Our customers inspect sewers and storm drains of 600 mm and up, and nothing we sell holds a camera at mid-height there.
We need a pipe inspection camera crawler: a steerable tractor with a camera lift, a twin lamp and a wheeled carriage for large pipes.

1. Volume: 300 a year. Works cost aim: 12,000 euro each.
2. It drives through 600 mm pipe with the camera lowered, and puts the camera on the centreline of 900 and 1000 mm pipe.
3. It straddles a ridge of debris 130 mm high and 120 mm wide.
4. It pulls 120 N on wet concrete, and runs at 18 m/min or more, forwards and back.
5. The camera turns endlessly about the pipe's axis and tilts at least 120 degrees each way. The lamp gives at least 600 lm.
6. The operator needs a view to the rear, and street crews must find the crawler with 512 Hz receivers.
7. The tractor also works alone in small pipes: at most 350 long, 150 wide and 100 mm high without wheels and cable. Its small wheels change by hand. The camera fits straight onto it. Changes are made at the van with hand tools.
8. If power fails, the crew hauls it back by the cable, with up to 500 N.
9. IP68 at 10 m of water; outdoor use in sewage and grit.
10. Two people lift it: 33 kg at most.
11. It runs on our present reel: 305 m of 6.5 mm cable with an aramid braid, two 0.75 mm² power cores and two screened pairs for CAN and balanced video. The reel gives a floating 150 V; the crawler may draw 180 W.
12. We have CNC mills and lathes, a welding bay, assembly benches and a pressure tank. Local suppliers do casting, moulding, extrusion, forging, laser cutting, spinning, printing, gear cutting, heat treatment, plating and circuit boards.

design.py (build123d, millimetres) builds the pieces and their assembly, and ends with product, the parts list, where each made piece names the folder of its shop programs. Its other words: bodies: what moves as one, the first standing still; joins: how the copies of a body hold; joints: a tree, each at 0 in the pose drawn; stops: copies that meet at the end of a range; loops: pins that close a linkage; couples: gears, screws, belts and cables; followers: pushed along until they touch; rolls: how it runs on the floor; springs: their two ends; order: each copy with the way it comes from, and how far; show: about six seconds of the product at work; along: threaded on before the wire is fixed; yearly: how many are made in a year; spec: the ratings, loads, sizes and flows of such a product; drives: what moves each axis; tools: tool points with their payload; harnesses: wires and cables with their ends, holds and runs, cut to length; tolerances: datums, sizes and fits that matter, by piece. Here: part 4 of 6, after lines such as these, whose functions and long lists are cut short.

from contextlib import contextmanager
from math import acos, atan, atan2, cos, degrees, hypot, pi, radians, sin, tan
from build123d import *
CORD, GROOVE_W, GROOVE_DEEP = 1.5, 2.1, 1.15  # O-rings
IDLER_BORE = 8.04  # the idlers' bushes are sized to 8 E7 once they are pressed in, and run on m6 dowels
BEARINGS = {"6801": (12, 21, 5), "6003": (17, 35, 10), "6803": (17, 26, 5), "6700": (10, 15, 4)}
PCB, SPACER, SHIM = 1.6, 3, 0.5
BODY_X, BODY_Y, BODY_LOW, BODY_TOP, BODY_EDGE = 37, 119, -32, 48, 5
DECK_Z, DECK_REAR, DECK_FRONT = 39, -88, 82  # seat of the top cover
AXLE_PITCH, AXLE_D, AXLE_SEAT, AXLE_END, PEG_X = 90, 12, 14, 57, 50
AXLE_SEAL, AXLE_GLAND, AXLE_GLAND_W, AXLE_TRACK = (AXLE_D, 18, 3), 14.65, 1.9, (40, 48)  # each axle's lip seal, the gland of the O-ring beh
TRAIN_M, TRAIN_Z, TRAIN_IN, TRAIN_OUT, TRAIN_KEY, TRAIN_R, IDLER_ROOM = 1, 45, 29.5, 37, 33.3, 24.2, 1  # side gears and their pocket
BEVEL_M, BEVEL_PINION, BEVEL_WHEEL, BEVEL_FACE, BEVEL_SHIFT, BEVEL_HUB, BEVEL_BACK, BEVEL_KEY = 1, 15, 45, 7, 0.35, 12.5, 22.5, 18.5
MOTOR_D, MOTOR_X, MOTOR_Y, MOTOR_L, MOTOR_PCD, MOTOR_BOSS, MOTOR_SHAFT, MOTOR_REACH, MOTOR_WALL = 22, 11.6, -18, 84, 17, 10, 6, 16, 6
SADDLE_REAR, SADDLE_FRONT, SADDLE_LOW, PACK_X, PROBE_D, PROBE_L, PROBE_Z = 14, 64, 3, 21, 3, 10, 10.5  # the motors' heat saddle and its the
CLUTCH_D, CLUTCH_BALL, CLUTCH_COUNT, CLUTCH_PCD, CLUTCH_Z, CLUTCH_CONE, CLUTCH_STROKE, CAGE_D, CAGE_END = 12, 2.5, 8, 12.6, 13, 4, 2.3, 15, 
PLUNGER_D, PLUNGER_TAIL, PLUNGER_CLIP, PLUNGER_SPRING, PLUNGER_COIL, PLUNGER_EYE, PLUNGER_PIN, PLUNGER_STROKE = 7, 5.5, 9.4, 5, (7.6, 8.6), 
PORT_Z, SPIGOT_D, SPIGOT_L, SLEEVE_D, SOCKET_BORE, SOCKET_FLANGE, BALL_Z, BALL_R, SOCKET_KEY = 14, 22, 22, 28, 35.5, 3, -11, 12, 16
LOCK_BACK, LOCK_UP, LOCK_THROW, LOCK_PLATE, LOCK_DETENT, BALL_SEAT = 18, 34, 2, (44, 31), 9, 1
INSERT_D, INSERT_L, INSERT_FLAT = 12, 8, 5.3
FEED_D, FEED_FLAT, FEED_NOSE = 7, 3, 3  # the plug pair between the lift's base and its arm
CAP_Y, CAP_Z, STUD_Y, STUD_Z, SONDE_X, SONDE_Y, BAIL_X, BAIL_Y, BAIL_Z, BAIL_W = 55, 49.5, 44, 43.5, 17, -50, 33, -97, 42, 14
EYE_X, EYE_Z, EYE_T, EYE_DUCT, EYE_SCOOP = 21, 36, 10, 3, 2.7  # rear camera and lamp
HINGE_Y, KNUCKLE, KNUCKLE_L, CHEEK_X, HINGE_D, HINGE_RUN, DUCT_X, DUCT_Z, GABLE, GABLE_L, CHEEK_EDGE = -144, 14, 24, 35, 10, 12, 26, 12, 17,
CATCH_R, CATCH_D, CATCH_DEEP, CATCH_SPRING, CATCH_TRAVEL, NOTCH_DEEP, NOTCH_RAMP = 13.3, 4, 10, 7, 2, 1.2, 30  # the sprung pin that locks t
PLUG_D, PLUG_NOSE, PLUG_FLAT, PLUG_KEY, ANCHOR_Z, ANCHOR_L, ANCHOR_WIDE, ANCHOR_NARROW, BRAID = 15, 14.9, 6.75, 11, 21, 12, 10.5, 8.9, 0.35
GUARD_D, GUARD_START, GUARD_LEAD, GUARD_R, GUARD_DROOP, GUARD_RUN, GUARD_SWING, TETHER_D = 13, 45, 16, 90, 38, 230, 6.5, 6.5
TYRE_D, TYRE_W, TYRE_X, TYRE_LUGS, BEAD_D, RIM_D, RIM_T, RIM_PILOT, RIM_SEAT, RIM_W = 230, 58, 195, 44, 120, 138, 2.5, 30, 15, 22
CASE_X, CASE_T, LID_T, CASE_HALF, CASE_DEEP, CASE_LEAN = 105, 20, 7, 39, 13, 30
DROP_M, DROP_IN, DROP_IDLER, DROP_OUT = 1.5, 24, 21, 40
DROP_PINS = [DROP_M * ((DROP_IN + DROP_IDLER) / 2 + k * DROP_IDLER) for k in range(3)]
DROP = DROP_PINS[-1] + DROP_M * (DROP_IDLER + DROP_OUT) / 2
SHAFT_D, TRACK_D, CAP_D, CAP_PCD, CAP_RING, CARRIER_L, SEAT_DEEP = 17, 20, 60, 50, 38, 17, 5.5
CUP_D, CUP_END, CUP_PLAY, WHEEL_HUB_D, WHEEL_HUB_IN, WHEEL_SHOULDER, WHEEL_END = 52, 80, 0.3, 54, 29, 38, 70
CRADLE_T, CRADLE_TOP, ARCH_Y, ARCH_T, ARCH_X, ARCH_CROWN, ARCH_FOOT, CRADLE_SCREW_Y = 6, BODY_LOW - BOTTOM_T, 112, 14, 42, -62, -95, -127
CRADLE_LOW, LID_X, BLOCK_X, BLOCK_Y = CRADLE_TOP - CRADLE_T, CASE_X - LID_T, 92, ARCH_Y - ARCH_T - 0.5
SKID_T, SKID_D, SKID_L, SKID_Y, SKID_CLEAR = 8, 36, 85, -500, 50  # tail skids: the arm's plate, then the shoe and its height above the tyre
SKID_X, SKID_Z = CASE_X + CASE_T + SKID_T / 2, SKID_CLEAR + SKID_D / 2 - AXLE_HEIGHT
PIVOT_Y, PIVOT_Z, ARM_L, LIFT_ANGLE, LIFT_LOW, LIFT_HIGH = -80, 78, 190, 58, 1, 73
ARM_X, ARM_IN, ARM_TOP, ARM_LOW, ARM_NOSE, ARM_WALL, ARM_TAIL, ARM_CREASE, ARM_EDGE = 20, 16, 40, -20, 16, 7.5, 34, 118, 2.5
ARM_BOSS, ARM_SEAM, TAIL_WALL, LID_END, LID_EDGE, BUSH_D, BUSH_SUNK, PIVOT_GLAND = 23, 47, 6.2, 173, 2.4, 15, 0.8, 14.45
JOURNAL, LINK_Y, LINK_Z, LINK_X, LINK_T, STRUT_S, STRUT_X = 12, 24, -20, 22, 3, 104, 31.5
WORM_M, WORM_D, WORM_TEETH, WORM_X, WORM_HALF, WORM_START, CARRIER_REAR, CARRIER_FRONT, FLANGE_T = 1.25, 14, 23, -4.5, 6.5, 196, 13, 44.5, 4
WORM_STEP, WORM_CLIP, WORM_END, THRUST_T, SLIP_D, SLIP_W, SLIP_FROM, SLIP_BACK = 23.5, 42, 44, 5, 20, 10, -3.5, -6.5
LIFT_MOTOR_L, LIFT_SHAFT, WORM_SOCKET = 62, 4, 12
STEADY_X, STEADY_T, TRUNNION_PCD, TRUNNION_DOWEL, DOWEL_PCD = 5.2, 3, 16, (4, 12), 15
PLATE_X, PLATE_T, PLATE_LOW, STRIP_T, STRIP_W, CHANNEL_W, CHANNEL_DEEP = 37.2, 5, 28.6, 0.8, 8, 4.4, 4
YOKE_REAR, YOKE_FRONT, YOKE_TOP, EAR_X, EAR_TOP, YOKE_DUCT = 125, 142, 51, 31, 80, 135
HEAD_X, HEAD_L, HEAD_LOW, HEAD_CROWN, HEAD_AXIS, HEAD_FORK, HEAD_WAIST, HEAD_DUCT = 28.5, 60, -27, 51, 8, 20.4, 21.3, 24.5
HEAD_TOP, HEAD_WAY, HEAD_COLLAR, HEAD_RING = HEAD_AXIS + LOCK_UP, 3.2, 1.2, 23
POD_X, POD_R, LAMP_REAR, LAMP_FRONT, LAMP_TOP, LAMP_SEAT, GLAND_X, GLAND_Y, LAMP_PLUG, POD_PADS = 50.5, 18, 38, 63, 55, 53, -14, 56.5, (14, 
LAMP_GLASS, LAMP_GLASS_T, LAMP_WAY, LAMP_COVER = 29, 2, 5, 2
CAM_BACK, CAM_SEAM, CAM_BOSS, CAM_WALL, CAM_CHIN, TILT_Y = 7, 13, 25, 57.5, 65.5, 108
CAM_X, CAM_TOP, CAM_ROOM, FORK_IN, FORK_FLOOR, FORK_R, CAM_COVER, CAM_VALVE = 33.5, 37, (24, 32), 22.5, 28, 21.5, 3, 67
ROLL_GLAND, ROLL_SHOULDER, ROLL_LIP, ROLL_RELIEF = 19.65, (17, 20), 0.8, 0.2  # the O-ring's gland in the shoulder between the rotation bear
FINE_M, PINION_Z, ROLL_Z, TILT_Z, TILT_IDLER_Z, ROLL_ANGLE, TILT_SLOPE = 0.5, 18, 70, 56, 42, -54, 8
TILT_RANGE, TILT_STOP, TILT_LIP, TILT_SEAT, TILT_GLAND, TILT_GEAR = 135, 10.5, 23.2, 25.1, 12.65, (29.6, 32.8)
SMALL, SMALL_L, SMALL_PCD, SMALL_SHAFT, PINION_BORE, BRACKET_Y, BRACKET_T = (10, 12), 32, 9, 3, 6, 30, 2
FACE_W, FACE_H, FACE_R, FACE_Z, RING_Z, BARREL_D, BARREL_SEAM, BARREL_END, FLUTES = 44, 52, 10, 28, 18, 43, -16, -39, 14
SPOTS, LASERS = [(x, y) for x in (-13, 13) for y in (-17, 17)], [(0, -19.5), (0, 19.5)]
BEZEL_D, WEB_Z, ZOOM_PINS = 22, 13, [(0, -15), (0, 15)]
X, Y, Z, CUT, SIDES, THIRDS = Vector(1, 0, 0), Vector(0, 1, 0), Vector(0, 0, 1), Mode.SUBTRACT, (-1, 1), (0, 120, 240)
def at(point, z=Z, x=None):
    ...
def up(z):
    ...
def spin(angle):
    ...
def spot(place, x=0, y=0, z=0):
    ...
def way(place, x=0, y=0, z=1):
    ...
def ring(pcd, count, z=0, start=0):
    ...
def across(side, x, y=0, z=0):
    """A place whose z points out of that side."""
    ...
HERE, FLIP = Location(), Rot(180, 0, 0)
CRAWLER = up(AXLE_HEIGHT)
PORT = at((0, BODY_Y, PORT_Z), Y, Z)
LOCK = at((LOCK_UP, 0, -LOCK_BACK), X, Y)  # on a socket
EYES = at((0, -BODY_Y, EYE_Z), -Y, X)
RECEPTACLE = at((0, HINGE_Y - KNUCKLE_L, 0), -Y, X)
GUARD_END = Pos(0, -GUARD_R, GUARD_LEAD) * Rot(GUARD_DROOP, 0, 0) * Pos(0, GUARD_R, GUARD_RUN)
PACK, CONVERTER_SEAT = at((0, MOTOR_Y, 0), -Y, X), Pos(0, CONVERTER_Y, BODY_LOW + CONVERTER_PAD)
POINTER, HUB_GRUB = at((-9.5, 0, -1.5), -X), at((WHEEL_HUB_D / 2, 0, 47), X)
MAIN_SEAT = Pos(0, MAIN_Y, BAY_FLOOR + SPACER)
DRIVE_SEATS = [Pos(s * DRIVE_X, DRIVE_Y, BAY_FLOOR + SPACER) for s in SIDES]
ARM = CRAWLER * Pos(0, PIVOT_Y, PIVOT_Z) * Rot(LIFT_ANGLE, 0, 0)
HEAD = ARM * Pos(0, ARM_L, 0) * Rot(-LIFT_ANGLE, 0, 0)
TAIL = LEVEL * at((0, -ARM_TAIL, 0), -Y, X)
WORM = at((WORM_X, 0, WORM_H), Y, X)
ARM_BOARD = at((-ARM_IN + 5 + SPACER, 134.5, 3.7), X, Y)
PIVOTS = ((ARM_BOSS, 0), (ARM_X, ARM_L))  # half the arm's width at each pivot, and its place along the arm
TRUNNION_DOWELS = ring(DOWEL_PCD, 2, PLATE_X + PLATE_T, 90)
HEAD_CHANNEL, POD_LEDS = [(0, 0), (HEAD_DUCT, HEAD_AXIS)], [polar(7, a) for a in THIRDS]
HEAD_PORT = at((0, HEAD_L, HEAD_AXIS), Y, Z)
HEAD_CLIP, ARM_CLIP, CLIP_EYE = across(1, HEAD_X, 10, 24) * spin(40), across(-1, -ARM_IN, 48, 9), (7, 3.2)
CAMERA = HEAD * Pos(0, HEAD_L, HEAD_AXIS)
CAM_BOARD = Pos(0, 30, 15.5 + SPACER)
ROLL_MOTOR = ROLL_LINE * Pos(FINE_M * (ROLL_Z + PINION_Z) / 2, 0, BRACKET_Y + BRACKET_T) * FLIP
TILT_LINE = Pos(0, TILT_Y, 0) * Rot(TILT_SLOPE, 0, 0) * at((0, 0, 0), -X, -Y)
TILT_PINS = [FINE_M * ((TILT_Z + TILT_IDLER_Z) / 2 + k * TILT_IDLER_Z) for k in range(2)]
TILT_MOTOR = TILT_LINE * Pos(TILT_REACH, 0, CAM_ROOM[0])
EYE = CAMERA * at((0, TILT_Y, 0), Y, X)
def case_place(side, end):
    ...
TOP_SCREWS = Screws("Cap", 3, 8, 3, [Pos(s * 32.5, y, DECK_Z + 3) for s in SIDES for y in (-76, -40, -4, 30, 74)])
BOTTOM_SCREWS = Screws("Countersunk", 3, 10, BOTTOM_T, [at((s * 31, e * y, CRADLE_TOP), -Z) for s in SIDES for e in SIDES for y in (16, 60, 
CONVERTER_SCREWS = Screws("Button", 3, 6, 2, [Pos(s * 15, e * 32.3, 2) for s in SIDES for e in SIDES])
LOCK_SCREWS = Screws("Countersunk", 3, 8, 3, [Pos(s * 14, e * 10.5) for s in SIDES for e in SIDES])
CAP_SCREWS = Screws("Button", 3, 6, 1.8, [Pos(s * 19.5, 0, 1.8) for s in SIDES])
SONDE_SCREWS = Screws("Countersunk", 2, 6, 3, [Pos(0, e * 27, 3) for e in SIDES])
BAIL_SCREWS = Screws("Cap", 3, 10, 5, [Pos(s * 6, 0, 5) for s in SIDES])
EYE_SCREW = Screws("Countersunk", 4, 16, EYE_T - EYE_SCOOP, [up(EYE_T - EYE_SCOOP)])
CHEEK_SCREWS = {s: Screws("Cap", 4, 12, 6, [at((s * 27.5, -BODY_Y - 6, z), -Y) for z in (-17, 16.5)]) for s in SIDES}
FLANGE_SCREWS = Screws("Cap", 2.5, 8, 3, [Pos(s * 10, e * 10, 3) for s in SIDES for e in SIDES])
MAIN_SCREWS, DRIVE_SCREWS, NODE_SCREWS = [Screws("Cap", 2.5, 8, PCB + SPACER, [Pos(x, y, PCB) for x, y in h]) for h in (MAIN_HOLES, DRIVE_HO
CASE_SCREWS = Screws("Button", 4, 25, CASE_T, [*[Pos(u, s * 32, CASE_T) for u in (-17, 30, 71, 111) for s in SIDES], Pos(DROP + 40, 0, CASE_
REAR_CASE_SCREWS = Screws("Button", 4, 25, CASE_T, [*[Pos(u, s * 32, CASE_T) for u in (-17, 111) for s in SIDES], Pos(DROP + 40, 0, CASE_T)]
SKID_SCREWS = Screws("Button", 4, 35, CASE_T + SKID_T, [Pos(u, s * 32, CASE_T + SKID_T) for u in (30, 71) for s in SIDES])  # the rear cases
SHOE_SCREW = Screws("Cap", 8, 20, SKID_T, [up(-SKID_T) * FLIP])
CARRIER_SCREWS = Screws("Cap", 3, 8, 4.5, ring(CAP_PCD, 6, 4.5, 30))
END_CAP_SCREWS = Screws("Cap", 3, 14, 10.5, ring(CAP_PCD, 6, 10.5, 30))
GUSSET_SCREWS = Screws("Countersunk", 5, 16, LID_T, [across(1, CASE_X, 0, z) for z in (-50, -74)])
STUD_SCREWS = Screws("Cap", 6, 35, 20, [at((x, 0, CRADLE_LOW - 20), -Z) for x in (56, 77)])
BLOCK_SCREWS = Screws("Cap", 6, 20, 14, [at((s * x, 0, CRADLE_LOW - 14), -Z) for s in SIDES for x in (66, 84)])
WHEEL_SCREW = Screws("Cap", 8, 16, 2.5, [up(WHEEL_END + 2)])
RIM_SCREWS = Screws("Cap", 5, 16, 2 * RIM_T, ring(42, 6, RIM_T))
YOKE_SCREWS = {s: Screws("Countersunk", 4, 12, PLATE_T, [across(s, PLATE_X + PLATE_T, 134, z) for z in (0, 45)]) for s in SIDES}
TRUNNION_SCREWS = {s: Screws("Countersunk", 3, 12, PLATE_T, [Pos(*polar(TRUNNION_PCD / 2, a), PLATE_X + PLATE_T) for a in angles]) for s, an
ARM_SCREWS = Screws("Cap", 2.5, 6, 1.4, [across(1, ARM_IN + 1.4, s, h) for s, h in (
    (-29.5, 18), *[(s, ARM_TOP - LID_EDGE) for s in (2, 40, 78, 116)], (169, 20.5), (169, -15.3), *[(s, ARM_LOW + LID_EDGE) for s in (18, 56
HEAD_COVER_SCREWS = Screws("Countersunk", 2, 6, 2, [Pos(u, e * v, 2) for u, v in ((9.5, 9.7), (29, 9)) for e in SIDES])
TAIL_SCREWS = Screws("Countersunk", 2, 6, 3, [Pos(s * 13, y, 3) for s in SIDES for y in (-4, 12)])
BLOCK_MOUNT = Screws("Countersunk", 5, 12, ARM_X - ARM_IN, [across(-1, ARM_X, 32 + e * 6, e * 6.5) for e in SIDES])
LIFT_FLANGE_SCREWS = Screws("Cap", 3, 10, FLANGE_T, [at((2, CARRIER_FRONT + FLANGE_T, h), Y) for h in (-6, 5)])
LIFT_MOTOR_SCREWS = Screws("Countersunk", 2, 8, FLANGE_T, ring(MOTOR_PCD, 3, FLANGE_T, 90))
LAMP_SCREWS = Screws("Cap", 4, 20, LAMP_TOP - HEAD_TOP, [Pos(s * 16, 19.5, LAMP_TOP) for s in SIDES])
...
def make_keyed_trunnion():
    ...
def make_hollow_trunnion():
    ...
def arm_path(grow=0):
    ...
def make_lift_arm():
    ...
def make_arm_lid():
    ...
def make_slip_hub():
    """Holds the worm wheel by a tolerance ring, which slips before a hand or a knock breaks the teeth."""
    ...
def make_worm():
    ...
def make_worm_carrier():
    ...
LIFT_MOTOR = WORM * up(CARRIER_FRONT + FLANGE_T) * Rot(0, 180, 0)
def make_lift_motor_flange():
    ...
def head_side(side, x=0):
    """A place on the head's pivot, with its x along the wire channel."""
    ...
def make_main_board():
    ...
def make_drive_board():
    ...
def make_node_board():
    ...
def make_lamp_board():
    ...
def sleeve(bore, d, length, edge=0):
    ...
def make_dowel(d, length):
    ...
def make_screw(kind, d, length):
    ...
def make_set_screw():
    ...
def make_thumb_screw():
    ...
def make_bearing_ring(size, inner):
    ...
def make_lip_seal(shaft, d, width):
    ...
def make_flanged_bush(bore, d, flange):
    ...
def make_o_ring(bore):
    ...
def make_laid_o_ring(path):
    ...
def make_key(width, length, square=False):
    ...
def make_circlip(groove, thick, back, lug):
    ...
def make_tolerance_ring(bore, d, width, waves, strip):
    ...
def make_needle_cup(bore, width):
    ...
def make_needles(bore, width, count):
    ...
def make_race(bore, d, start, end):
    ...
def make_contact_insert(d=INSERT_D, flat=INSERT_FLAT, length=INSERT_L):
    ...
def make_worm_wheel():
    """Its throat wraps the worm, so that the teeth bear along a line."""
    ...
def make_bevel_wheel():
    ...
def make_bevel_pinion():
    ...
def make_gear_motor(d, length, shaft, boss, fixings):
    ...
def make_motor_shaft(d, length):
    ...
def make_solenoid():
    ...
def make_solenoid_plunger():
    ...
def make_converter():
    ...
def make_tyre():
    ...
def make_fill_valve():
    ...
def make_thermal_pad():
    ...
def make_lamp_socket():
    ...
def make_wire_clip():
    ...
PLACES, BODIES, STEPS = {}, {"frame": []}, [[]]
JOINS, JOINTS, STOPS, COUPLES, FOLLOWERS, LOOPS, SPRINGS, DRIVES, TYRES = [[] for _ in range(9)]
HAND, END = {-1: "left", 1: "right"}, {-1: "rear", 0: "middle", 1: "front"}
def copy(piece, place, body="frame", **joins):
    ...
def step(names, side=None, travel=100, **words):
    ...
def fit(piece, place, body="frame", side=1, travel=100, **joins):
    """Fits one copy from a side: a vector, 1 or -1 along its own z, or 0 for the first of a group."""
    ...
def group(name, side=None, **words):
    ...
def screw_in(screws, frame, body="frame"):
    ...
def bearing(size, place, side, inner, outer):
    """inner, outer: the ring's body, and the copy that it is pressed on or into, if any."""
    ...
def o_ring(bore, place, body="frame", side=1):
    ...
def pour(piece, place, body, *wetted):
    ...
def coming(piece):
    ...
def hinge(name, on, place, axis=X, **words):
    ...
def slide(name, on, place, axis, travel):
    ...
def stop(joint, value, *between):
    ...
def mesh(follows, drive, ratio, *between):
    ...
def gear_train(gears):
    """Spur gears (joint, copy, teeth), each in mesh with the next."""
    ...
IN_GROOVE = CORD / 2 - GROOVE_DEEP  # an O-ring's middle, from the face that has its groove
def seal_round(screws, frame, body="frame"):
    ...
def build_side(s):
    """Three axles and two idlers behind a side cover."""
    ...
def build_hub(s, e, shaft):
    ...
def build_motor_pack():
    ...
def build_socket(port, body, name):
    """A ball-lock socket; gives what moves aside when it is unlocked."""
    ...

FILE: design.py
def build_lock(port, body, name):
    """The knob whose eccentric pin slides the lock ring over the balls: half a turn from stop to stop, with a detent at each."""
    knob_body, ring_body, ball_body, lock = f"{name} lock", f"{name} lock ring", f"{name} lock detent", port * LOCK
    detent = lock * Pos(0, LOCK_DETENT, -5.1)
    step([copy("Detent", detent, body, press="Body-1" if body == "frame" else "Lift head-1"), ball := copy("Detent ball", detent * up(-1.02), ball_body)], Z)
    with group(knob_body, Z):
        knob = fit("Lock knob", lock, knob_body, 0)
        o_ring(9.5, lock * up(-9), knob_body, -1)
        fit("Dowel 3x6", lock * Pos(0, LOCK_THROW, -18), knob_body, -1, press=knob)
        pin = fit("Dowel 2.5x6", lock * POINTER * up(-3.7), knob_body, press=knob)
    plate = fit("Lock plate", lock, body)
    screw_in(LOCK_SCREWS, lock, body)
    hinge(knob_body, body, lock * up(-9), Z, range=[0, 180], holds_by=[ball, knob])
    for angle in (0, 180):
        stop(knob_body, angle, pin, plate)
    slide(ring_body, body, port * up(-LOCK_BACK), -Y, 2 * LOCK_THROW)
    slide(ball_body, body, detent * up(-1), -Z, 0.8)
    FOLLOWERS.append({"joint": ball_body, "between": [ball, knob], "toward": -1})
    LOOPS.append({"between": [ring_body, knob_body], "type": "slot", "at": spot(lock, 0, LOCK_THROW, -17), "axis": Z, "along": X})


def mount_board(piece, frame, screws, body="frame"):
    step([copy("Board spacer", place * up(-PCB - SPACER), body) for place in screws.on(frame)], way(frame))
    fit(piece, frame, body)
    screw_in(screws, frame, body)

def build_catch(place):
    """The sprung pin that locks the tether's nut; the receptacle's flange keeps it in."""
    spring = fit("Lock pin spring", place * up(-CATCH_DEEP), "connector")
    pin = fit("Lock pin", place, "nut lock")
    slide("nut lock", "connector", place, Y, CATCH_TRAVEL)
    stop("nut lock", 0, pin, "Receptacle-1")
    stop("nut lock", CATCH_TRAVEL, pin, "Knuckle-1")
    SPRINGS.append({"copy": spring, "from": ["connector", spot(place, z=-CATCH_DEEP)], "to": ["nut lock", spot(place, z=CATCH_SPRING - CATCH_DEEP)]})


def build_crawler():
    fit("Body", CRAWLER, side=0)
    for s in SIDES:
        build_side(s)
    build_motor_pack()
    for s, shafts in zip(SIDES, (("Drive axle-1", "Axle-1", "Axle-2"), ("Drive axle-2", "Axle-3", "Axle-4"))):
        for e, shaft in reversed(list(zip(END, shafts))):
            build_hub(s, e, shaft)
    unlocked = build_socket(CRAWLER * PORT, "frame", "body")
    eyes = CRAWLER * EYES
    with group("rear camera", -Y):
        housing = fit("Rear camera housing", eyes, side=0)
        fit("Rear camera", eyes * Pos(-EYE_X, 0, -8), glue=housing)
        fit("Lamp board", eyes * Pos(EYE_X, 0, EYE_T - 6.5), glue=housing)
        for s in SIDES:
            fit("Rear window", eyes * Pos(s * EYE_X, 0, EYE_T - 1.5), glue=housing)
            o_ring(15, eyes * Pos(s * EYE_X, 0, -IN_GROOVE), side=-1)
    screw_in(EYE_SCREW, eyes)
    shell = CRAWLER * RECEPTACLE
    hinge("connector", "frame", CRAWLER * Pos(0, HINGE_Y), -X, range=[0, 90], holds_by="hand")
    for angle in (0, 90):
        stop("connector", angle, "Knuckle-1", "Right cheek-1")
    with group("hinge", -Y):
        fit("Knuckle", shell, "connector", 0)
        for s, piece in zip(SIDES, ("Left cheek", "Right cheek")):
            fit("Hinge pin", CRAWLER * across(s, 0, HINGE_Y), "connector", press="Knuckle-1")
            o_ring(9.5, CRAWLER * across(s, 17.5, HINGE_Y), "connector")
            fit(piece, CRAWLER, side=X * s)
        fit("Duct O-ring", CRAWLER * at((0, IN_GROOVE - BODY_Y, 0), -Y, X), side=-1)
        build_catch(shell * Pos(0, CATCH_R))
        with group("receptacle", -Y):
            fit("Receptacle", shell, "connector", 0)
            o_ring(14.5, shell * up(-2.2), "connector", -1)
            fit("Contact plug", shell * up(4 - INSERT_L), "connector", -1, glue="Receptacle-1")
        screw_in(FLANGE_SCREWS, shell, "connector")
    for s in SIDES:
        screw_in(CHEEK_SCREWS[s], CRAWLER)
    for place in (MAIN_SEAT * Pos(0, -9), *DRIVE_SEATS):  # under the 12 V converter and the motor bridges
        fit("Thermal pad", CRAWLER * place * up(-SPACER), glue="Body-1")
    mount_board("Main board", CRAWLER * MAIN_SEAT, MAIN_SCREWS)
    for frame in DRIVE_SEATS:
        mount_board("Drive board", CRAWLER * frame, DRIVE_SCREWS)
    fit("Bottom O-ring", CRAWLER * up(BODY_LOW - IN_GROOVE), side=-1)
    with group("bottom cover", -Z):
        fit("Bottom cover", CRAWLER, side=0)
        fit("Converter", CRAWLER * CONVERTER_SEAT)
        screw_in(CONVERTER_SCREWS, CRAWLER * CONVERTER_SEAT)
    screw_in(BOTTOM_SCREWS, CRAWLER)
    fit("Top O-ring", CRAWLER * up(DECK_Z + IN_GROOVE))
    with group("top cover", Z):
        fit("Top cover", CRAWLER, side=0)
        fit("Wire grommet", CRAWLER * Pos(SONDE_X, SONDE_Y + 20, DECK_Z + 2.5), press="Top cover-1")
        fit("Sonde coil", CRAWLER * at((SONDE_X, SONDE_Y - 20, BODY_TOP - 2), Y), side=Z, glue="Top cover-1")  # potted in its bed, over the grommet
        fit("Fill valve", CRAWLER * Pos(0, CAP_Y, CAP_Z))
        sonde, cap = CRAWLER * Pos(SONDE_X, SONDE_Y, BODY_TOP), CRAWLER * Pos(0, CAP_Y, CAP_Z)
        fit("Sonde cover", sonde)
        screw_in(SONDE_SCREWS, sonde)
        fit("Port cap", cap)
        screw_in(CAP_SCREWS, cap)
        for s in SIDES:
            fit("Lift stud", CRAWLER * across(s, BODY_X, STUD_Y, STUD_Z))
    screw_in(TOP_SCREWS, CRAWLER)
    fit("Bail bar", CRAWLER * Pos(0, BAIL_Y, BAIL_Z))
    screw_in(BAIL_SCREWS, CRAWLER * Pos(0, BAIL_Y, BAIL_Z))
    return unlocked


def close_bearing(name, frame):
    o_ring(CAP_RING, frame * up(IN_GROOVE))
    with group(name, way(frame)):
        carrier = fit("Seal carrier", frame, side=0)
        fit("Carriage seal", frame * up(CARRIER_L) * FLIP, side=-1, press=carrier)  # its lip faces the grit
    screw_in(CARRIER_SCREWS, frame)


def build_leg(s, e):
    """A gear case that takes the drive from an outer axle down to a wheel."""
    name, frame, out = f"{HAND[s]} {END[e]}", CRAWLER * case_place(s, e), X * s
    axle_body, wheel_body = f"{name} axle", f"{name} wheel"
    top, low = CRAWLER * across(s, CASE_X, e * AXLE_PITCH), frame * Pos(DROP, 0) * spin(180 / DROP_OUT)
    arch = CRAWLER * Pos(0, e * ARCH_Y) * spin(90 - 90 * s)
    hinge(wheel_body, "frame", low)
    with group(f"{name} gear case", out):
        case = fit("Gear case", frame, side=0)
        bearing("6801", top * up(CASE_DEEP), -1, (axle_body,), ("frame", case))
        with group(f"{name} wheel shaft", out):
            shaft = fit("Wheel shaft", low, wheel_body, 0)
            bearing("6003", low * up(CASE_T - SEAT_DEEP), -1, (wheel_body, shaft), ("frame", case))
            for z in (7.3, 10.8):
                o_ring(18, low * up(CASE_T + z), wheel_body)
        close_bearing(f"{name} outer seal", frame * Pos(DROP, 0, CASE_T))
        step([copy("Key 5x12", low * Pos(5.5, 0, 6.5), wheel_body)], path=[way(low, 4, 0, 0), out * -40])
        wheel_gear = fit("Wheel gear", low, wheel_body, -1)
        train = [(axle_body, coming("Input gear"), DROP_IN)]
        for k, u in enumerate(DROP_PINS, 1):
            body, place = f"{name} drop idler {k}", frame * Pos(u, 0, 0.2)
            hinge(body, "frame", place * up(6))
            fit("Dowel 8x22", frame * Pos(u, 0, -4), side=-1, press=case)
            with group(body, -out):
                idler = fit("Drop idler", place, body, 0)
                fit("Bronze bush 8x12", place * up(0.3), body, press=idler)
            train.append((body, idler, DROP_IDLER))
        gear_train([*train, (wheel_body, wheel_gear, DROP_OUT)][::e])
        fit("Case O-ring", frame * up(-IN_GROOVE), side=-1)
        with group(f"{name} lid", -out):
            lid = fit("Case lid" if s != e else "Mirrored case lid", frame, side=0)
            with group(f"{name} gusset", -out):
                fit("Cradle gusset", arch, side=0)
                seal_round(GUSSET_SCREWS, arch)
            screw_in(GUSSET_SCREWS, arch)
            bearing("6003", top * up(SEAT_DEEP - LID_T - 10), -1, (axle_body, coming("Coupling")), ("frame", lid))
            close_bearing(f"{name} inner seal", frame * up(-LID_T) * FLIP)
            with group(f"{name} coupling", -out):
                fit("Coupling", top, axle_body, 0)
                for z in (10.8, 7.3):
                    o_ring(18, top * up(-LID_T - z), axle_body)
            step([copy("Key 5x10", top * Pos(5.5, 0, 4.5), axle_body)], path=[Y * 3.5, out * 40])
            fit("Input gear", top, axle_body)
            fit("Circlip 17", top * up(10.5), axle_body)
        if e < 0:
            shoe = CRAWLER * across(s, SKID_X + SKID_T / 2, SKID_Y, SKID_Z)
            with group(f"{HAND[s]} skid", out):
                fit("Skid arm", CRAWLER * Pos(s * SKID_X, 0, 0), side=0)
                fit("Skid shoe", shoe)
                screw_in(SHOE_SCREW, shoe)
            screw_in(SKID_SCREWS, frame)
        screw_in(REAR_CASE_SCREWS if e < 0 else CASE_SCREWS, frame)
        bearing("6003", low * up(SEAT_DEEP - LID_T - 10), -1, (wheel_body, shaft), ("frame", lid))
        fit("Circlip 17", low * up(-12.5), wheel_body, -1)
        cap = frame * Pos(DROP, 0, -LID_T) * FLIP
        o_ring(CAP_RING, cap * up(IN_GROOVE))
        fit("Bearing cap", cap)
        screw_in(END_CAP_SCREWS, cap)
    screw_in(STUD_SCREWS, arch)
    fit("Key 5x25", low * Pos(5.5, 0, 54), wheel_body, way(low, 1, 0, 0))
    fit("Wheel hub", low, wheel_body)
    fit("Set screw", low * HUB_GRUB * up(-0.5), wheel_body)
    fit("Hub washer", low * up(WHEEL_END), wheel_body)
    screw_in(WHEEL_SCREW, low, wheel_body)
    disc = low * up(TYRE_X - CASE_X - RIM_SEAT)
    fit("Rim flange", disc * FLIP, wheel_body, out)
    TYRES.append([wheel_body, fit("Tyre", disc * up(RIM_SEAT), wheel_body)])
    fit("Rim", disc, wheel_body)
    screw_in(RIM_SCREWS, disc, wheel_body)


def build_carriage():
    with group("cradle", -Z):
        fit("Cradle plate", CRAWLER, side=0)
        for e in SIDES:
            fit("Cradle block", CRAWLER * Pos(0, e * BLOCK_Y), side=-1)
            screw_in(BLOCK_SCREWS, CRAWLER * Pos(0, e * BLOCK_Y))
    fit("Cradle screw", CRAWLER * at((0, CRADLE_SCREW_Y, CRADLE_LOW), -Z))
    fit("Thumb screw", CRAWLER * at((0, BLOCK_Y, ARCH_CROWN + 1), -Z))
    for s in SIDES:
        for e in SIDES:
            build_leg(s, e)


def build_pivot(side, x, along, housing):
    face = ARM * across(side, x - BUSH_SUNK, along)
    o_ring(JOURNAL, face * up(-3 - GROOVE_W / 2), "lift")
    fit("Pivot bush", face, "lift", press=housing)


def worm_bearing(piece, z, side, **joins):
    place = ARM * WORM * up(z) * (FLIP if side > 0 else HERE)
    step([copy(f"{piece} housing ring", place, "lift", **joins), copy(f"{piece} rolling part", place, "worm")], -way(place))


def build_arm():
    fit("Lift arm", ARM, "lift", 0)
    build_pivot(-1, *PIVOTS[0], "Lift arm-1")
    for s in SIDES:
        build_pivot(s, *PIVOTS[1], "Lift arm-1")
    keyed = CRAWLER * trunnion_place(-1)
    fit("Keyed trunnion", keyed)
    for dowel in TRUNNION_DOWELS:
        fit("Dowel 4x12", keyed * dowel * up(-TRUNNION_DOWEL[1]), press="Keyed trunnion-1")
    fit("Thrust washer", keyed * up(ARM_IN - SHIM), side=-1)
    step([copy("Key 4x14", keyed * Pos(3.5, 0, 7.5))], path=[Z * 3, X * 50])
    frame, motor = ARM * WORM, ARM * LIFT_MOTOR
    hinge("worm", "lift", frame * up(CARRIER_REAR), way(frame))
    with group("worm drive", X):
        carrier = fit("Worm carrier", ARM, "lift", 0)
        fit("Pivot bush", ARM * across(1, STEADY_X), "lift", press=carrier)
        worm_bearing("Needle bearing 8", WORM_STEP + THRUST_T + 0.3, -1, press=carrier)
        worm_bearing("Thrust bearing", WORM_STEP, -1)
        worm_bearing("Needle bearing 12", CARRIER_REAR, -1, press=carrier)
        worm = fit("Worm", frame, "worm", -1)
        worm_bearing("Thrust bearing", WORM_CLIP, 1)
        fit("Circlip 8", frame * up(WORM_CLIP), "worm")
        with group("lift motor", way(frame)):
            fit("Lift motor flange", ARM, "lift", 0)
            unit = [copy("Lift motor", motor, "lift"), copy("Lift motor shaft", frame * up(CARRIER_FRONT + FLANGE_T) * FLIP, "worm")]
            step(unit, way(frame))
            screw_in(LIFT_MOTOR_SCREWS, motor, "lift")
        screw_in(LIFT_FLANGE_SCREWS, ARM, "lift")
        seal_round(BLOCK_MOUNT, ARM, "lift")
        with group("worm wheel", -way(ARM)):
            hub = fit("Slip hub", keyed * up(-WORM_X), side=0)
            grip = fit("Tolerance ring", keyed * up(SLIP_FROM - WORM_X), press=hub)
            wheel = fit("Worm wheel", keyed * up(-WORM_X), press=grip)
    fit("Circlip 12", keyed * up(-STEADY_X - 2), side=-1)
    screw_in(BLOCK_MOUNT, ARM, "lift")
    mesh("worm", "lift", -WORM_TEETH, worm, wheel)
    DRIVES.append({"joint": "lift", "by": unit, "rated": 8, "peak": 12, "speed": 6, "brake": False})
    mount_board("Node board", ARM * ARM_BOARD, NODE_SCREWS, "lift")


def close_arm():
    """The lid carries the hollow trunnion and the lamp socket, whose leads plug into the board as it goes on."""
    fit("Arm O-ring", ARM * across(1, ARM_IN + IN_GROOVE), "lift")
    o_ring(6, ARM * across(1, ARM_IN + IN_GROOVE, STRUT_S), "lift")
    with group("arm lid", X):
        fit("Arm lid", ARM, "lift", 0)
        build_pivot(1, *PIVOTS[0], "Arm lid-1")
        fit("Lamp socket", ARM * across(1, ARM_X, *LAMP_PLUG), "lift")
        hollow = CRAWLER * trunnion_place(1)
        fit("Hollow trunnion", hollow)
        fit("Thrust washer", hollow * up(ARM_IN - SHIM), side=-1)
        fit("Circlip 12", hollow * up(ARM_IN - SHIM - 1), side=-1)
        fit("Feed plug", hollow * up(PLATE_X - FEED_NOSE - INSERT_L), glue="Hollow trunnion-1")
        fit("Wire clip", ARM * ARM_CLIP, "lift", glue="Arm lid-1")
        o_ring(8, hollow * up(PLATE_X + IN_GROOVE))
    screw_in(ARM_SCREWS, ARM, "lift")
    o_ring(15, ARM * TAIL * Pos(0, 2, -IN_GROOVE), "lift")
    fit("Tail plate", ARM * TAIL, "lift")
    screw_in(TAIL_SCREWS, ARM * TAIL, "lift")
    fit("Fill valve", ARM * TAIL * Pos(0, 2, 5), "lift")


def build_link(s):
    """A link and a gas strut on their common pin."""
    link_body, rod_body, tube_body = [f"{HAND[s]} {name}" for name in ("link", "strut rod", "strut tube")]
    foot, top, stud = CRAWLER * across(s, 0, PIVOT_Y + LINK_Y, PIVOT_Z + LINK_Z), HEAD * across(s, 0, LINK_Y, LINK_Z), ARM * across(s, 0, STRUT_S)
    along, face = (stud.position - foot.position).normalized(), LINK_X + LINK_T
    fit("Strut stud", stud, "lift")
    with group(link_body, X * s):
        link = fit("Lift link", at(spot(foot, z=LINK_X), X * s, way(ARM, 0, 1, 0)), link_body, 0)
        for end in (foot, top):
            fit("Link bush", end * up(face), link_body, press=link)
        with group(rod_body, X * s):
            fit("Link pin", foot, side=0)
            step([copy("Strut rod", at(spot(foot, z=STRUT_X), along, X), rod_body), copy("Strut tube", at(spot(stud, z=STRUT_X), along, X), tube_body)], X * -s)
            fit("Short spacer", foot * up(face + 1.1), side=-1)
        fit("E-clip", foot * up(LINK_X - 0.82), side=way(foot, *X), travel=15)
    fit("Link screw", top * up(HEAD_WAIST - 5), "lift head")
    fit("E-clip", stud * up(STRUT_X + 2.52), "lift", way(stud, *X), 15)
    hinge(link_body, "frame", foot * up(face))
    hinge(rod_body, "frame", foot * up(STRUT_X))
    JOINTS.append({"name": tube_body, "type": "slide", "on": rod_body, "moves": tube_body, "at": spot(foot, z=STRUT_X) + along * 55, "axis": along, "range": [-32, 8]})
    LOOPS.extend([{"between": [link_body, "lift head"], "at": spot(top, z=face - 1), "axis": X}, {"between": [tube_body, "lift"], "at": spot(stud, z=STRUT_X), "axis": X}])


def build_base():
    """Yoke and right side plate are wired and potted as one unit, which plugs into the hollow trunnion."""
    port = CRAWLER * PORT
    with group("lift base", X):
        fit("Yoke", CRAWLER, side=0)
        fit("Lift spigot", port, side=-1, press="Yoke-1")
        o_ring(19.5, port * up(-2), side=-1)
        fit("Buffer", CRAWLER * Pos(0, YOKE_DUCT, YOKE_TOP), glue="Yoke-1")
        o_ring(6, CRAWLER * across(1, PLATE_X + IN_GROOVE, YOKE_DUCT, PORT_Z))
        plate = fit("Right side plate", CRAWLER, side=X)
        screw_in(YOKE_SCREWS[1], CRAWLER)
        fit("Feed socket", CRAWLER * trunnion_place(1) * up(PLATE_X - FEED_NOSE), glue=plate)
        fit("Contact plug", port * up(-SPIGOT_L), side=-1, glue="Lift spigot-1")
        fit("Channel strip", CRAWLER * across(1, PLATE_X + PLATE_T - STRIP_T), glue=plate)  # the channel is potted, so that no fill pressure reaches this strip


def build_lift(unlocked):
    port = CRAWLER * PORT
    hinge("lift", "frame", ARM, range=[LIFT_LOW - LIFT_ANGLE, LIFT_HIGH - LIFT_ANGLE])
    hinge("lift head", "lift", HEAD)
    with group("lift", path=[Y * 26.5, Z * 120], aside=unlocked):
        build_arm()
        with group("lift head", Y):
            fit("Lift head", HEAD, "lift head", 0)
            head_unlocked = build_socket(HEAD * HEAD_PORT, "lift head", "head")
        for s in SIDES:
            with group(f"{HAND[s]} head pin", X * s):
                fit("Head pin", HEAD * head_side(s), "lift head", 0)
                o_ring(9.5, HEAD * head_side(s, HEAD_RING), "lift head", -1)
        close_arm()
        for s in SIDES:
            build_link(s)
        build_base()
        fit("Left side plate", CRAWLER, side=-X)
        screw_in(YOKE_SCREWS[-1], CRAWLER)
        for s in SIDES:
            screw_in(TRUNNION_SCREWS[s], CRAWLER * trunnion_place(s))
            fit("Link nut", CRAWLER * across(s, PLATE_X + PLATE_T, PIVOT_Y + LINK_Y, PIVOT_Z + LINK_Z))
        for s in SIDES:
            fit("Head O-ring", HEAD * across(1, s * (HEAD_X + IN_GROOVE)), "lift head", s)
            fit("Head cover", HEAD * head_side(s, HEAD_X), "lift head")
            screw_in(HEAD_COVER_SCREWS, HEAD * head_side(s, HEAD_X), "lift head")
    build_lock(port, "frame", "body")
    return head_unlocked


def small_drive(place, body, rotor, plate):
    """A camera motor on a plate, and the place of its pinion."""
    turned = place * spin(180 / PINION_Z)
    unit = [copy("Camera motor", place, body), copy("Camera motor shaft", turned, rotor)]
    return unit, turned * up(plate + 0.6)


def slipping_pinion(place, body, shaft):
    with group(f"{body} pinion", way(place)):
        hub = fit("Pinion hub", place, body, 0, glue=shaft)
        grip = fit("Small tolerance ring", place * up(0.75), body, press=hub)
        return fit("Camera pinion", place, body, press=grip)


def build_camera(unlocked):
    port, fork, head = HEAD * HEAD_PORT, "camera rotation", "camera tilt"
    hinge(fork, "lift head", port * up(CAM_SEAM), Y)
    hinge(head, fork, EYE, range=[-TILT_RANGE, TILT_RANGE])
    hinge("rotation motor", fork, CAMERA * ROLL_MOTOR, Y)
    hinge("tilt motor", fork, CAMERA * TILT_MOTOR)
    with group("camera", Y, aside=unlocked):
        fit("Camera fork", CAMERA, fork, 0)
        tilt_unit, tilt_pinion = small_drive(CAMERA * TILT_MOTOR, fork, "tilt motor", 4)
        step(tilt_unit, path=[X * 10, Y * -60])
        screw_in(SMALL_SCREWS[4], CAMERA * TILT_MOTOR, fork)
        with group("camera head", Y):
            fit("Camera head", EYE, head, 0)
            for x, y in ZOOM_PINS:
                fit("Dowel 2.5x6", EYE * Pos(x, y, -8), head, -1, press="Camera head-1")
            with group("zoom", -Y):
                fit("Zoom carrier", EYE, head, 0)
                fit("Zoom camera module", EYE, head, -1)
                screw_in(ZOOM_SCREWS, EYE, head)
            with group("lights", Y):
                fit("Light board", EYE * up(RING_Z), head, 0)
                for x, y in SPOTS:
                    fit("LED lens", EYE * Pos(x, y, RING_Z + PCB), head, glue="Light board-1")
                for x, y in LASERS:
                    fit("Laser", EYE * Pos(x, y, RING_Z + PCB), head, solder="Light board-1")
            screw_in(RING_SCREWS, EYE, head)
            with group("barrel", -Y):
                fit("Camera barrel", EYE, head, 0)
                o_ring(36.5, EYE * up(BARREL_SEAM + 1.2), head)
            fit("Light cover", EYE, head, glue="Camera head-1")
            fit("Window bezel", EYE, head, glue="Light cover-1")
            fit("Camera window", EYE * up(FACE_Z - 1.5), head, glue="Window bezel-1")
        line = CAMERA * TILT_LINE
        for s, piece, place in ((-1, "Tilt gear shaft", line), (1, "Hollow tilt shaft", line * FLIP)):
            o_ring(10, place * up((TILT_LIP + TILT_SEAT) / 2), fork)
            bearing("6700", place * up(TILT_SEAT), 1, (head, f"{piece}-1"), (fork, "Camera fork-1"))
            fit(piece, place, head, press="Camera head-1")
        fit("Dowel 3x6", line * Pos(TILT_STOP, 0, TILT_GEAR[1] - 6), head, press="Tilt gear shaft-1")
        train = [(head, "Tilt gear shaft-1", TILT_Z)]
        for k, u in enumerate(TILT_PINS, 1):
            body, place = f"tilt idler {k}", line * Pos(u, 0, FORK_FLOOR + 0.2) * spin(k * 180 / TILT_IDLER_Z)
            hinge(body, fork, place * up(2))
            fit("Dowel 3x8", place * up(-3.7), fork, press="Camera fork-1")
            train.append((body, fit("Tilt idler", place, body), TILT_IDLER_Z))
        gear_train([*train, ("tilt motor", slipping_pinion(tilt_pinion, "tilt motor", tilt_unit[1]), PINION_Z)])
        with group("camera chassis", -Y):
            fit("Camera chassis", CAMERA, fork, 0)
            fit("Chassis O-ring", CAMERA * at((0, CAM_SEAM + IN_GROOVE, 0), -Y, X), fork, Y)
            seats = ("lift head", "Camera shaft-1"), (fork, "Camera chassis-1")
            bearing("6803", port * up(ROLL_SHOULDER[0] - BEARINGS["6803"][2]), -1, *seats)
            fit("Camera seal", port * up(CAM_BACK + 0.2), fork, -1, press="Camera chassis-1")  # its lip faces the water
            fit("Camera shaft", port, "lift head", -1)
            o_ring(17, port * up(ROLL_SHOULDER[0] + ROLL_RELIEF + ROLL_LIP + CORD / 2), fork)  # greased; it keeps the fill pressure in
            bearing("6803", port * up(ROLL_SHOULDER[1]), 1, *seats)
            o_ring(19.5, port * up(-2), "lift head", -1)
            fit("Shim ring", port * up(CAM_BOSS), "lift head")
            fit("Key 2x5", port * Pos(7.3, 0, 28), "lift head", Z)
            gear = fit("Rotation gear", port * up(CAM_BOSS + 0.5), "lift head")
            fit("Circlip 17", port * up(31) * spin(180), "lift head")
            step([copy("Slip ring", port * up(15), "lift head", glue="Camera shaft-1"), copy("Slip ring rotor", port * up(25), fork)], Y)
            fit("Contact plug", port * up(-SPIGOT_L), "lift head", -1, glue="Camera shaft-1")
            with group("rotation drive", Y):
                fit("Motor bracket", CAMERA, fork, 0)
                roll_unit, roll_pinion = small_drive(CAMERA * ROLL_MOTOR, fork, "rotation motor", BRACKET_T)
                step(roll_unit, Y)
                screw_in(SMALL_SCREWS[2], CAMERA * ROLL_MOTOR, fork)
                mesh("rotation motor", fork, ROLL_Z / PINION_Z, slipping_pinion(roll_pinion, "rotation motor", roll_unit[1]), gear)
            step([copy("Board spacer", place * up(-1 - SPACER), fork) for place in BRACKET_SCREWS.on(CAMERA)], Y)
            fit("Slip ring driver", CAMERA, fork, Y, glue="Slip ring rotor-1")
            screw_in(BRACKET_SCREWS, CAMERA, fork)  # the play of these screws sets the pinion's mesh
            mount_board("Node board", CAMERA * CAM_BOARD, NODE_SCREWS, fork)
        screw_in(CHASSIS_SCREWS, CAMERA, fork)
        for s, piece in zip(SIDES, ("Gear cover", "Wire cover")):
            fit("Fork O-ring", CAMERA * across(1, s * (CAM_X + IN_GROOVE)), fork, s)
            fit(piece, CAMERA * across(s, CAM_X), fork)
            screw_in(FORK_SCREWS, CAMERA * across(s, CAM_X), fork)
        fit("Fill valve", CAMERA * across(1, CAM_X + CAM_COVER, CAM_VALVE), fork)
        screw_in(BROW_SCREW, CAMERA, fork)
    build_lock(port, "lift head", "head")
    DRIVES.append({"joint": fork, "by": roll_unit, "rated": 0.6, "peak": 0.85, "speed": 45, "brake": False})
    DRIVES.append({"joint": head, "by": tilt_unit, "rated": 0.5, "peak": 0.7, "speed": 50, "brake": False})


def build_lamp():
    with group("lamp", Z):
        housing = fit("Lamp housing", HEAD, "lift head", 0)
        fit("Cable gland", HEAD * Pos(GLAND_X, GLAND_Y, LAMP_TOP), "lift head")
        for s in SIDES:
            pod = HEAD * at((s * POD_X, LAMP_SEAT, HEAD_AXIS), Y, X * s)
            leds = fit("Pod board", pod, "lift head", glue=housing)  # heat-conducting adhesive
            step([copy("LED lens", pod * Pos(x, y, PCB), "lift head", glue=leds) for x, y in POD_LEDS], Y)
        for s in SIDES:
            fit("Lamp window", HEAD * at((s * POD_X, LAMP_FRONT - LAMP_GLASS_T, HEAD_AXIS), Y), "lift head", glue=housing)
        pour("Lamp potting", HEAD, "lift head", housing)
        fit("Lamp cover", HEAD, "lift head", Y)
        screw_in(LAMP_COVER_SCREWS, HEAD, "lift head")
    screw_in(LAMP_SCREWS, HEAD, "lift head")
    fit("Lamp plug", ARM * across(1, ARM_X, *LAMP_PLUG), "lift")
    fit("Cable clip", HEAD * HEAD_CLIP, "lift head")
    screw_in(CLIP_SCREW, HEAD * HEAD_CLIP, "lift head")


GUARD = CRAWLER * RECEPTACLE * up(GUARD_START) * spin(-GUARD_SWING)


def build_tether():
    shell = CRAWLER * RECEPTACLE
    with group("tether", -Y):
        insert = fit("Contact socket", shell * up(4), "connector", 0)  # the live half has the sockets, which no finger enters
        with group("tether plug", -Y):
            plug = fit("Tether plug", shell, "connector", 0, glue=insert)
            o_ring(TETHER_D, shell * up(ANCHOR_Z + ANCHOR_L + GROOVE_W / 2), "connector", -1)  # seals on the tether's jacket
            pour("Braid potting", shell * up(ANCHOR_Z), "connector", plug, fit("Anchor cone", shell * up(ANCHOR_Z), "connector", -1))
        o_ring(12.5, shell * up(14.5), "connector", -1)
        fit("Plug nut", shell, "connector")
        guard = fit("Bend guard", GUARD, "connector", glue=plug)
        fit("Guard ferrule", GUARD * GUARD_END, "connector", glue=guard)


PORT_UNLOCKED = build_crawler()
build_carriage()
build_camera(build_lift(PORT_UNLOCKED))
build_lamp()
build_tether()


def copies(piece, shape):
    return [place * shape for place in PLACES[piece]]


if __name__ == "__main__":
    assembly = Compound(children=[
        *copies("Body", make_body()),  # Body
        *copies("Bearing 6801 inner ring", make_bearing_ring("6801", inner=True)),  # Bearing 6801 inner ring
        *copies("Bearing 6801 outer ring", make_bearing_ring("6801", inner=False)),  # Bearing 6801 outer ring
        *copies("Drive axle", make_drive_axle()),  # Drive axle
        *copies("Key 4x8", make_key(4, 8, square=True)),  # Key 4x8
        *copies("Key 4x6", make_key(4, 6, square=True)),  # Key 4x6

        *copies("Bevel spacer", sleeve(AXLE_D + 0.1, 15, TRAIN_IN - 5 - BEVEL_BACK)),  # Bevel spacer
        *copies("Axle gear", make_axle_gear()),  # Axle gear
        *copies("Bevel wheel", make_bevel_wheel()),  # Bevel wheel
        *copies("Axle", make_axle()),  # Axle
        *copies("Dowel 8x16", make_dowel(8, 16)),  # Dowel 8x16
        *copies("Body idler", make_body_idler()),  # Body idler
        *copies("Bronze bush 8x8", sleeve(IDLER_BORE, 12, 8, 0.3)),  # Bronze bush 8x8
        *copies("Side O-ring", make_laid_o_ring(side_path)),  # Side O-ring
        *copies("Side cover", make_side_cover()),  # Side cover
        *copies("Axle seal", make_lip_seal(*AXLE_SEAL)),  # Axle seal
        *copies("Countersunk screw M3x10", make_screw("Countersunk", 3, 10)),  # Countersunk screw M3x10
        *copies("Countersunk screw M3x6", make_screw("Countersunk", 3, 6)),  # Countersunk screw M3x6
        *copies("Motor frame", make_motor_frame()),  # Motor frame
        *copies("Solenoid", make_solenoid()),  # Solenoid
        *copies("Solenoid plunger", make_solenoid_plunger()),  # Solenoid plunger
        *copies("Solenoid spring", sleeve(*PLUNGER_COIL, PLUNGER_SPRING)),  # Solenoid spring
        *copies("Spring pin", sleeve(1.2, PLUNGER_PIN, 18, 0.15)),  # Spring pin
        *copies("Drive motor", make_gear_motor(MOTOR_D, MOTOR_L, MOTOR_SHAFT, MOTOR_BOSS, ring(MOTOR_PCD, 3, 0, 90))),  # Drive motor
        *copies("Drive motor shaft", make_motor_shaft(MOTOR_SHAFT, MOTOR_REACH)),  # Drive motor shaft
        *copies("Cap screw M2x10", make_screw("Cap", 2, 10)),  # Cap screw M2x10
        *copies("Clutch hub", make_clutch_hub()),  # Clutch hub
        *copies("Clutch sleeve", make_clutch_sleeve()),  # Clutch sleeve
        *copies("Clutch fork", make_clutch_fork()),  # Clutch fork
        *copies("Clutch ball", Sphere(CLUTCH_BALL / 2)),  # Clutch ball
        *copies("Fork pin", make_fork_pin()),  # Fork pin
        *copies("Pinion shaft", make_pinion_shaft()),  # Pinion shaft
        *copies("Key 2x8", make_key(2, 8)),  # Key 2x8
        *copies("Motor saddle", make_motor_saddle()),  # Motor saddle
        *copies("Thermistor", sleeve(0, PROBE_D, PROBE_L, 0.3)),  # Thermistor
        *copies("Bearing spacer", make_bearing_spacer()),  # Bearing spacer
        *copies("Bevel pinion", make_bevel_pinion()),  # Bevel pinion
        *copies("Countersunk screw M3x8", make_screw("Countersunk", 3, 8)),  # Countersunk screw M3x8
        *copies("Dowel 3x16", make_dowel(3, 16)),  # Dowel 3x16
        *copies("Hub adapter", make_hub_adapter()),  # Hub adapter
        *copies("O-ring 46", make_o_ring(46)),  # O-ring 46
        *copies("Countersunk screw M4x8", make_screw("Countersunk", 4, 8)),  # Countersunk screw M4x8
        *copies("Hub spring", make_hub_spring()),  # Hub spring
        *copies("Hub pin", make_hub_pin()),  # Hub pin
        *copies("Release cap", make_release_cap()),  # Release cap
        *copies("Ring cover", make_ring_cover()),  # Ring cover
        *copies("Socket sleeve", make_socket_sleeve()),  # Socket sleeve
        *copies("O-ring 33", make_o_ring(33)),  # O-ring 33
        *copies("O-ring 20", make_o_ring(20)),  # O-ring 20
        *copies("Dowel 3x6", make_dowel(3, 6)),  # Dowel 3x6
        *copies("Contact socket", make_contact_insert()),  # Contact socket
        *copies("Lock ball", Sphere(2)),  # Lock ball
        *copies("Lock ring", make_lock_ring()),  # Lock ring
        *copies("Rear camera housing", make_rear_camera_housing()),  # Rear camera housing
        *copies("Rear camera", sleeve(0, 12, 16, 0.5)),  # Rear camera
        *copies("Lamp board", make_lamp_board()),  # Lamp board
        *copies("Rear window", sleeve(0, 21, 1.5)),  # Rear window
        *copies("O-ring 15", make_o_ring(15)),  # O-ring 15
        *copies("Countersunk screw M4x16", make_screw("Countersunk", 4, 16)),  # Countersunk screw M4x16
        *copies("Knuckle", make_knuckle()),  # Knuckle
        *copies("Hinge pin", make_hinge_pin()),  # Hinge pin
        *copies("Left cheek", make_left_cheek()),  # Left cheek
        *copies("Right cheek", make_right_cheek()),  # Right cheek
        *copies("Duct O-ring", make_laid_o_ring(duct_path)),  # Duct O-ring
        *copies("Receptacle", make_receptacle()),  # Receptacle
        *copies("O-ring 14.5", make_o_ring(14.5)),  # O-ring 14.5
        *copies("Lock pin", make_lock_pin()),  # Lock pin
        *copies("Lock pin spring", make_lock_pin_spring()),  # Lock pin spring
        *copies("Cap screw M2.5x8", make_screw("Cap", 2.5, 8)),  # Cap screw M2.5x8
        *copies("Cap screw M4x12", make_screw("Cap", 4, 12)),  # Cap screw M4x12
        *copies("Thermal pad", make_thermal_pad()),  # Thermal pad
        *copies("Board spacer", sleeve(2.7, 5, SPACER)),  # Board spacer
        *copies("Main board", make_main_board()),  # Main board
        *copies("Drive board", make_drive_board()),  # Drive board
        *copies("Bottom O-ring", make_laid_o_ring(bottom_path)),  # Bottom O-ring
        *copies("Bottom cover", make_bottom_cover()),  # Bottom cover
        *copies("Converter", make_converter()),  # Converter
        *copies("Top O-ring", make_laid_o_ring(top_path)),  # Top O-ring
        *copies("Top cover", make_top_cover()),  # Top cover
        *copies("Wire grommet", sleeve(1.5, 4.5, 2)),  # Wire grommet
        *copies("Sonde coil", sleeve(0, 5, 34)),  # Sonde coil
        *copies("Fill valve", make_fill_valve()),  # Fill valve
        *copies("Sonde cover", make_sonde_cover()),  # Sonde cover
        *copies("Countersunk screw M2x6", make_screw("Countersunk", 2, 6)),  # Countersunk screw M2x6
        *copies("Port cap", make_port_cap()),  # Port cap
        *copies("Button screw M3x6", make_screw("Button", 3, 6)),  # Button screw M3x6
        *copies("Lift stud", make_lift_stud()),  # Lift stud
        *copies("Cap screw M3x8", make_screw("Cap", 3, 8)),  # Cap screw M3x8
        *copies("Bail bar", make_bail_bar()),  # Bail bar
        *copies("Cap screw M3x10", make_screw("Cap", 3, 10)),  # Cap screw M3x10
        *copies("Cradle plate", make_cradle_plate()),  # Cradle plate
        *copies("Cradle block", make_cradle_block()),  # Cradle block
        *copies("Cap screw M6x20", make_screw("Cap", 6, 20)),  # Cap screw M6x20
        *copies("Cradle screw", make_cradle_screw()),  # Cradle screw
        *copies("Thumb screw", make_thumb_screw()),  # Thumb screw
        *copies("Gear case", make_gear_case()),  # Gear case
        *copies("Wheel shaft", make_wheel_shaft()),  # Wheel shaft
        *copies("Bearing 6003 inner ring", make_bearing_ring("6003", inner=True)),  # Bearing 6003 inner ring
        *copies("Bearing 6003 outer ring", make_bearing_ring("6003", inner=False)),  # Bearing 6003 outer ring
        *copies("O-ring 18", make_o_ring(18)),  # O-ring 18
        *copies("O-ring 38", make_o_ring(38)),  # O-ring 38
        *copies("Seal carrier", make_seal_carrier()),  # Seal carrier
        *copies("Carriage seal", make_lip_seal(20, 28, 4)),  # Carriage seal
        *copies("Key 5x12", make_key(5, 12)),  # Key 5x12
        *copies("Wheel gear", make_wheel_gear()),  # Wheel gear
        *copies("Dowel 8x22", make_dowel(8, 22)),  # Dowel 8x22
        *copies("Drop idler", make_drop_idler()),  # Drop idler
        *copies("Bronze bush 8x12", sleeve(IDLER_BORE, 12, 12, 0.3)),  # Bronze bush 8x12
        *copies("Case O-ring", make_laid_o_ring(case_path)),  # Case O-ring
        *copies("Mirrored case lid", make_mirrored_case_lid()),  # Mirrored case lid
        *copies("Cradle gusset", make_cradle_gusset()),  # Cradle gusset
        *copies("O-ring 6", make_o_ring(6)),  # O-ring 6
        *copies("Countersunk screw M5x16", make_screw("Countersunk", 5, 16)),  # Countersunk screw M5x16
        *copies("Coupling", make_coupling()),  # Coupling
        *copies("Key 5x10", make_key(5, 10)),  # Key 5x10
        *copies("Input gear", make_input_gear()),  # Input gear
        *copies("Circlip 17", make_circlip(16.2, 1, 2.3, 3.8)),  # Circlip 17
        *copies("Skid arm", make_skid_arm()),  # Skid arm
        *copies("Skid shoe", make_skid_shoe()),  # Skid shoe
        *copies("Cap screw M8x20", make_screw("Cap", 8, 20)),  # Cap screw M8x20
        *copies("Button screw M4x35", make_screw("Button", 4, 35)),  # Button screw M4x35
        *copies("Button screw M4x25", make_screw("Button", 4, 25)),  # Button screw M4x25
        *copies("Bearing cap", make_bearing_cap()),  # Bearing cap
        *copies("Cap screw M3x14", make_screw("Cap", 3, 14)),  # Cap screw M3x14
        *copies("Cap screw M6x35", make_screw("Cap", 6, 35)),  # Cap screw M6x35
        *copies("Key 5x25", make_key(5, 25)),  # Key 5x25
        *copies("Wheel hub", make_wheel_hub()),  # Wheel hub
        *copies("Hub washer", sleeve(8.4, 24, 2)),  # Hub washer
        *copies("Cap screw M8x16", make_screw("Cap", 8, 16)),  # Cap screw M8x16
        *copies("Rim flange", make_rim_flange()),  # Rim flange
        *copies("Tyre", make_tyre()),  # Tyre
        *copies("Rim", make_rim()),  # Rim
        *copies("Cap screw M5x16", make_screw("Cap", 5, 16)),  # Cap screw M5x16
        *copies("Case lid", make_case_lid()),  # Case lid
        *copies("Lift arm", make_lift_arm()),  # Lift arm
        *copies("Pivot bush", make_flanged_bush(JOURNAL, BUSH_D, 18)),  # Pivot bush
        *copies("O-ring 12", make_o_ring(12)),  # O-ring 12
        *copies("Keyed trunnion", make_keyed_trunnion()),  # Keyed trunnion
        *copies("Dowel 4x12", make_dowel(*TRUNNION_DOWEL)),  # Dowel 4x12
        *copies("Thrust washer", sleeve(JOURNAL, 18, SHIM)),  # Thrust washer
        *copies("Key 4x14", make_key(4, 14)),  # Key 4x14
        *copies("Slip hub", make_slip_hub()),  # Slip hub
        *copies("Tolerance ring", make_tolerance_ring(SLIP_D - 2, SLIP_D, SLIP_W, 18, 0.3)),  # Tolerance ring
        *copies("Worm wheel", make_worm_wheel()),  # Worm wheel
        *copies("Circlip 12", make_circlip(11.5, 1, 1.8, 3.3)),  # Circlip 12
        *copies("Worm carrier", make_worm_carrier()),  # Worm carrier
        *copies("Needle bearing 8 housing ring", make_needle_cup(8, 8)),  # Needle bearing 8 housing ring
        *copies("Needle bearing 8 rolling part", make_needles(8, 8, 15)),  # Needle bearing 8 rolling part
        *copies("Needle bearing 12 housing ring", make_needle_cup(12, 10)),  # Needle bearing 12 housing ring
        *copies("Needle bearing 12 rolling part", make_needles(12, 10, 22)),  # Needle bearing 12 rolling part
        *copies("Thrust bearing housing ring", make_race(8.2, 15.9, THRUST_T - 1.5, THRUST_T)),  # Thrust bearing housing ring
        *copies("Thrust bearing rolling part", make_race(8, 15.7, 0, THRUST_T - 1.5)),  # Thrust bearing rolling part
        *copies("Worm", make_worm()),  # Worm
        *copies("Circlip 8", make_circlip(7.6, 0.8, 1.5, 3.2)),  # Circlip 8
        *copies("Lift motor flange", make_lift_motor_flange()),  # Lift motor flange
        *copies("Lift motor", make_gear_motor(MOTOR_D, LIFT_MOTOR_L, LIFT_SHAFT, MOTOR_BOSS, ring(MOTOR_PCD, 3, 0, 90))),  # Lift motor
        *copies("Lift motor shaft", make_motor_shaft(LIFT_SHAFT, 16)),  # Lift motor shaft
        *copies("Countersunk screw M2x8", make_screw("Countersunk", 2, 8)),  # Countersunk screw M2x8
        *copies("Set screw", make_set_screw()),  # Set screw
        *copies("Countersunk screw M5x12", make_screw("Countersunk", 5, 12)),  # Countersunk screw M5x12
        *copies("Wire clip", make_wire_clip()),  # Wire clip
        *copies("Node board", make_node_board()),  # Node board
        *copies("Arm O-ring", make_laid_o_ring(arm_path)),  # Arm O-ring
        *copies("Arm lid", make_arm_lid()),  # Arm lid
        *copies("Lamp socket", make_lamp_socket()),  # Lamp socket
        *copies("Hollow trunnion", make_hollow_trunnion()),  # Hollow trunnion
        *copies("Feed plug", make_contact_insert(FEED_D, FEED_FLAT)),  # Feed plug
        *copies("Feed socket", make_contact_insert(FEED_D, FEED_FLAT, FEED_NOSE + PLATE_T - STRIP_T)),  # Feed socket
        *copies("O-ring 8", make_o_ring(8)),  # O-ring 8
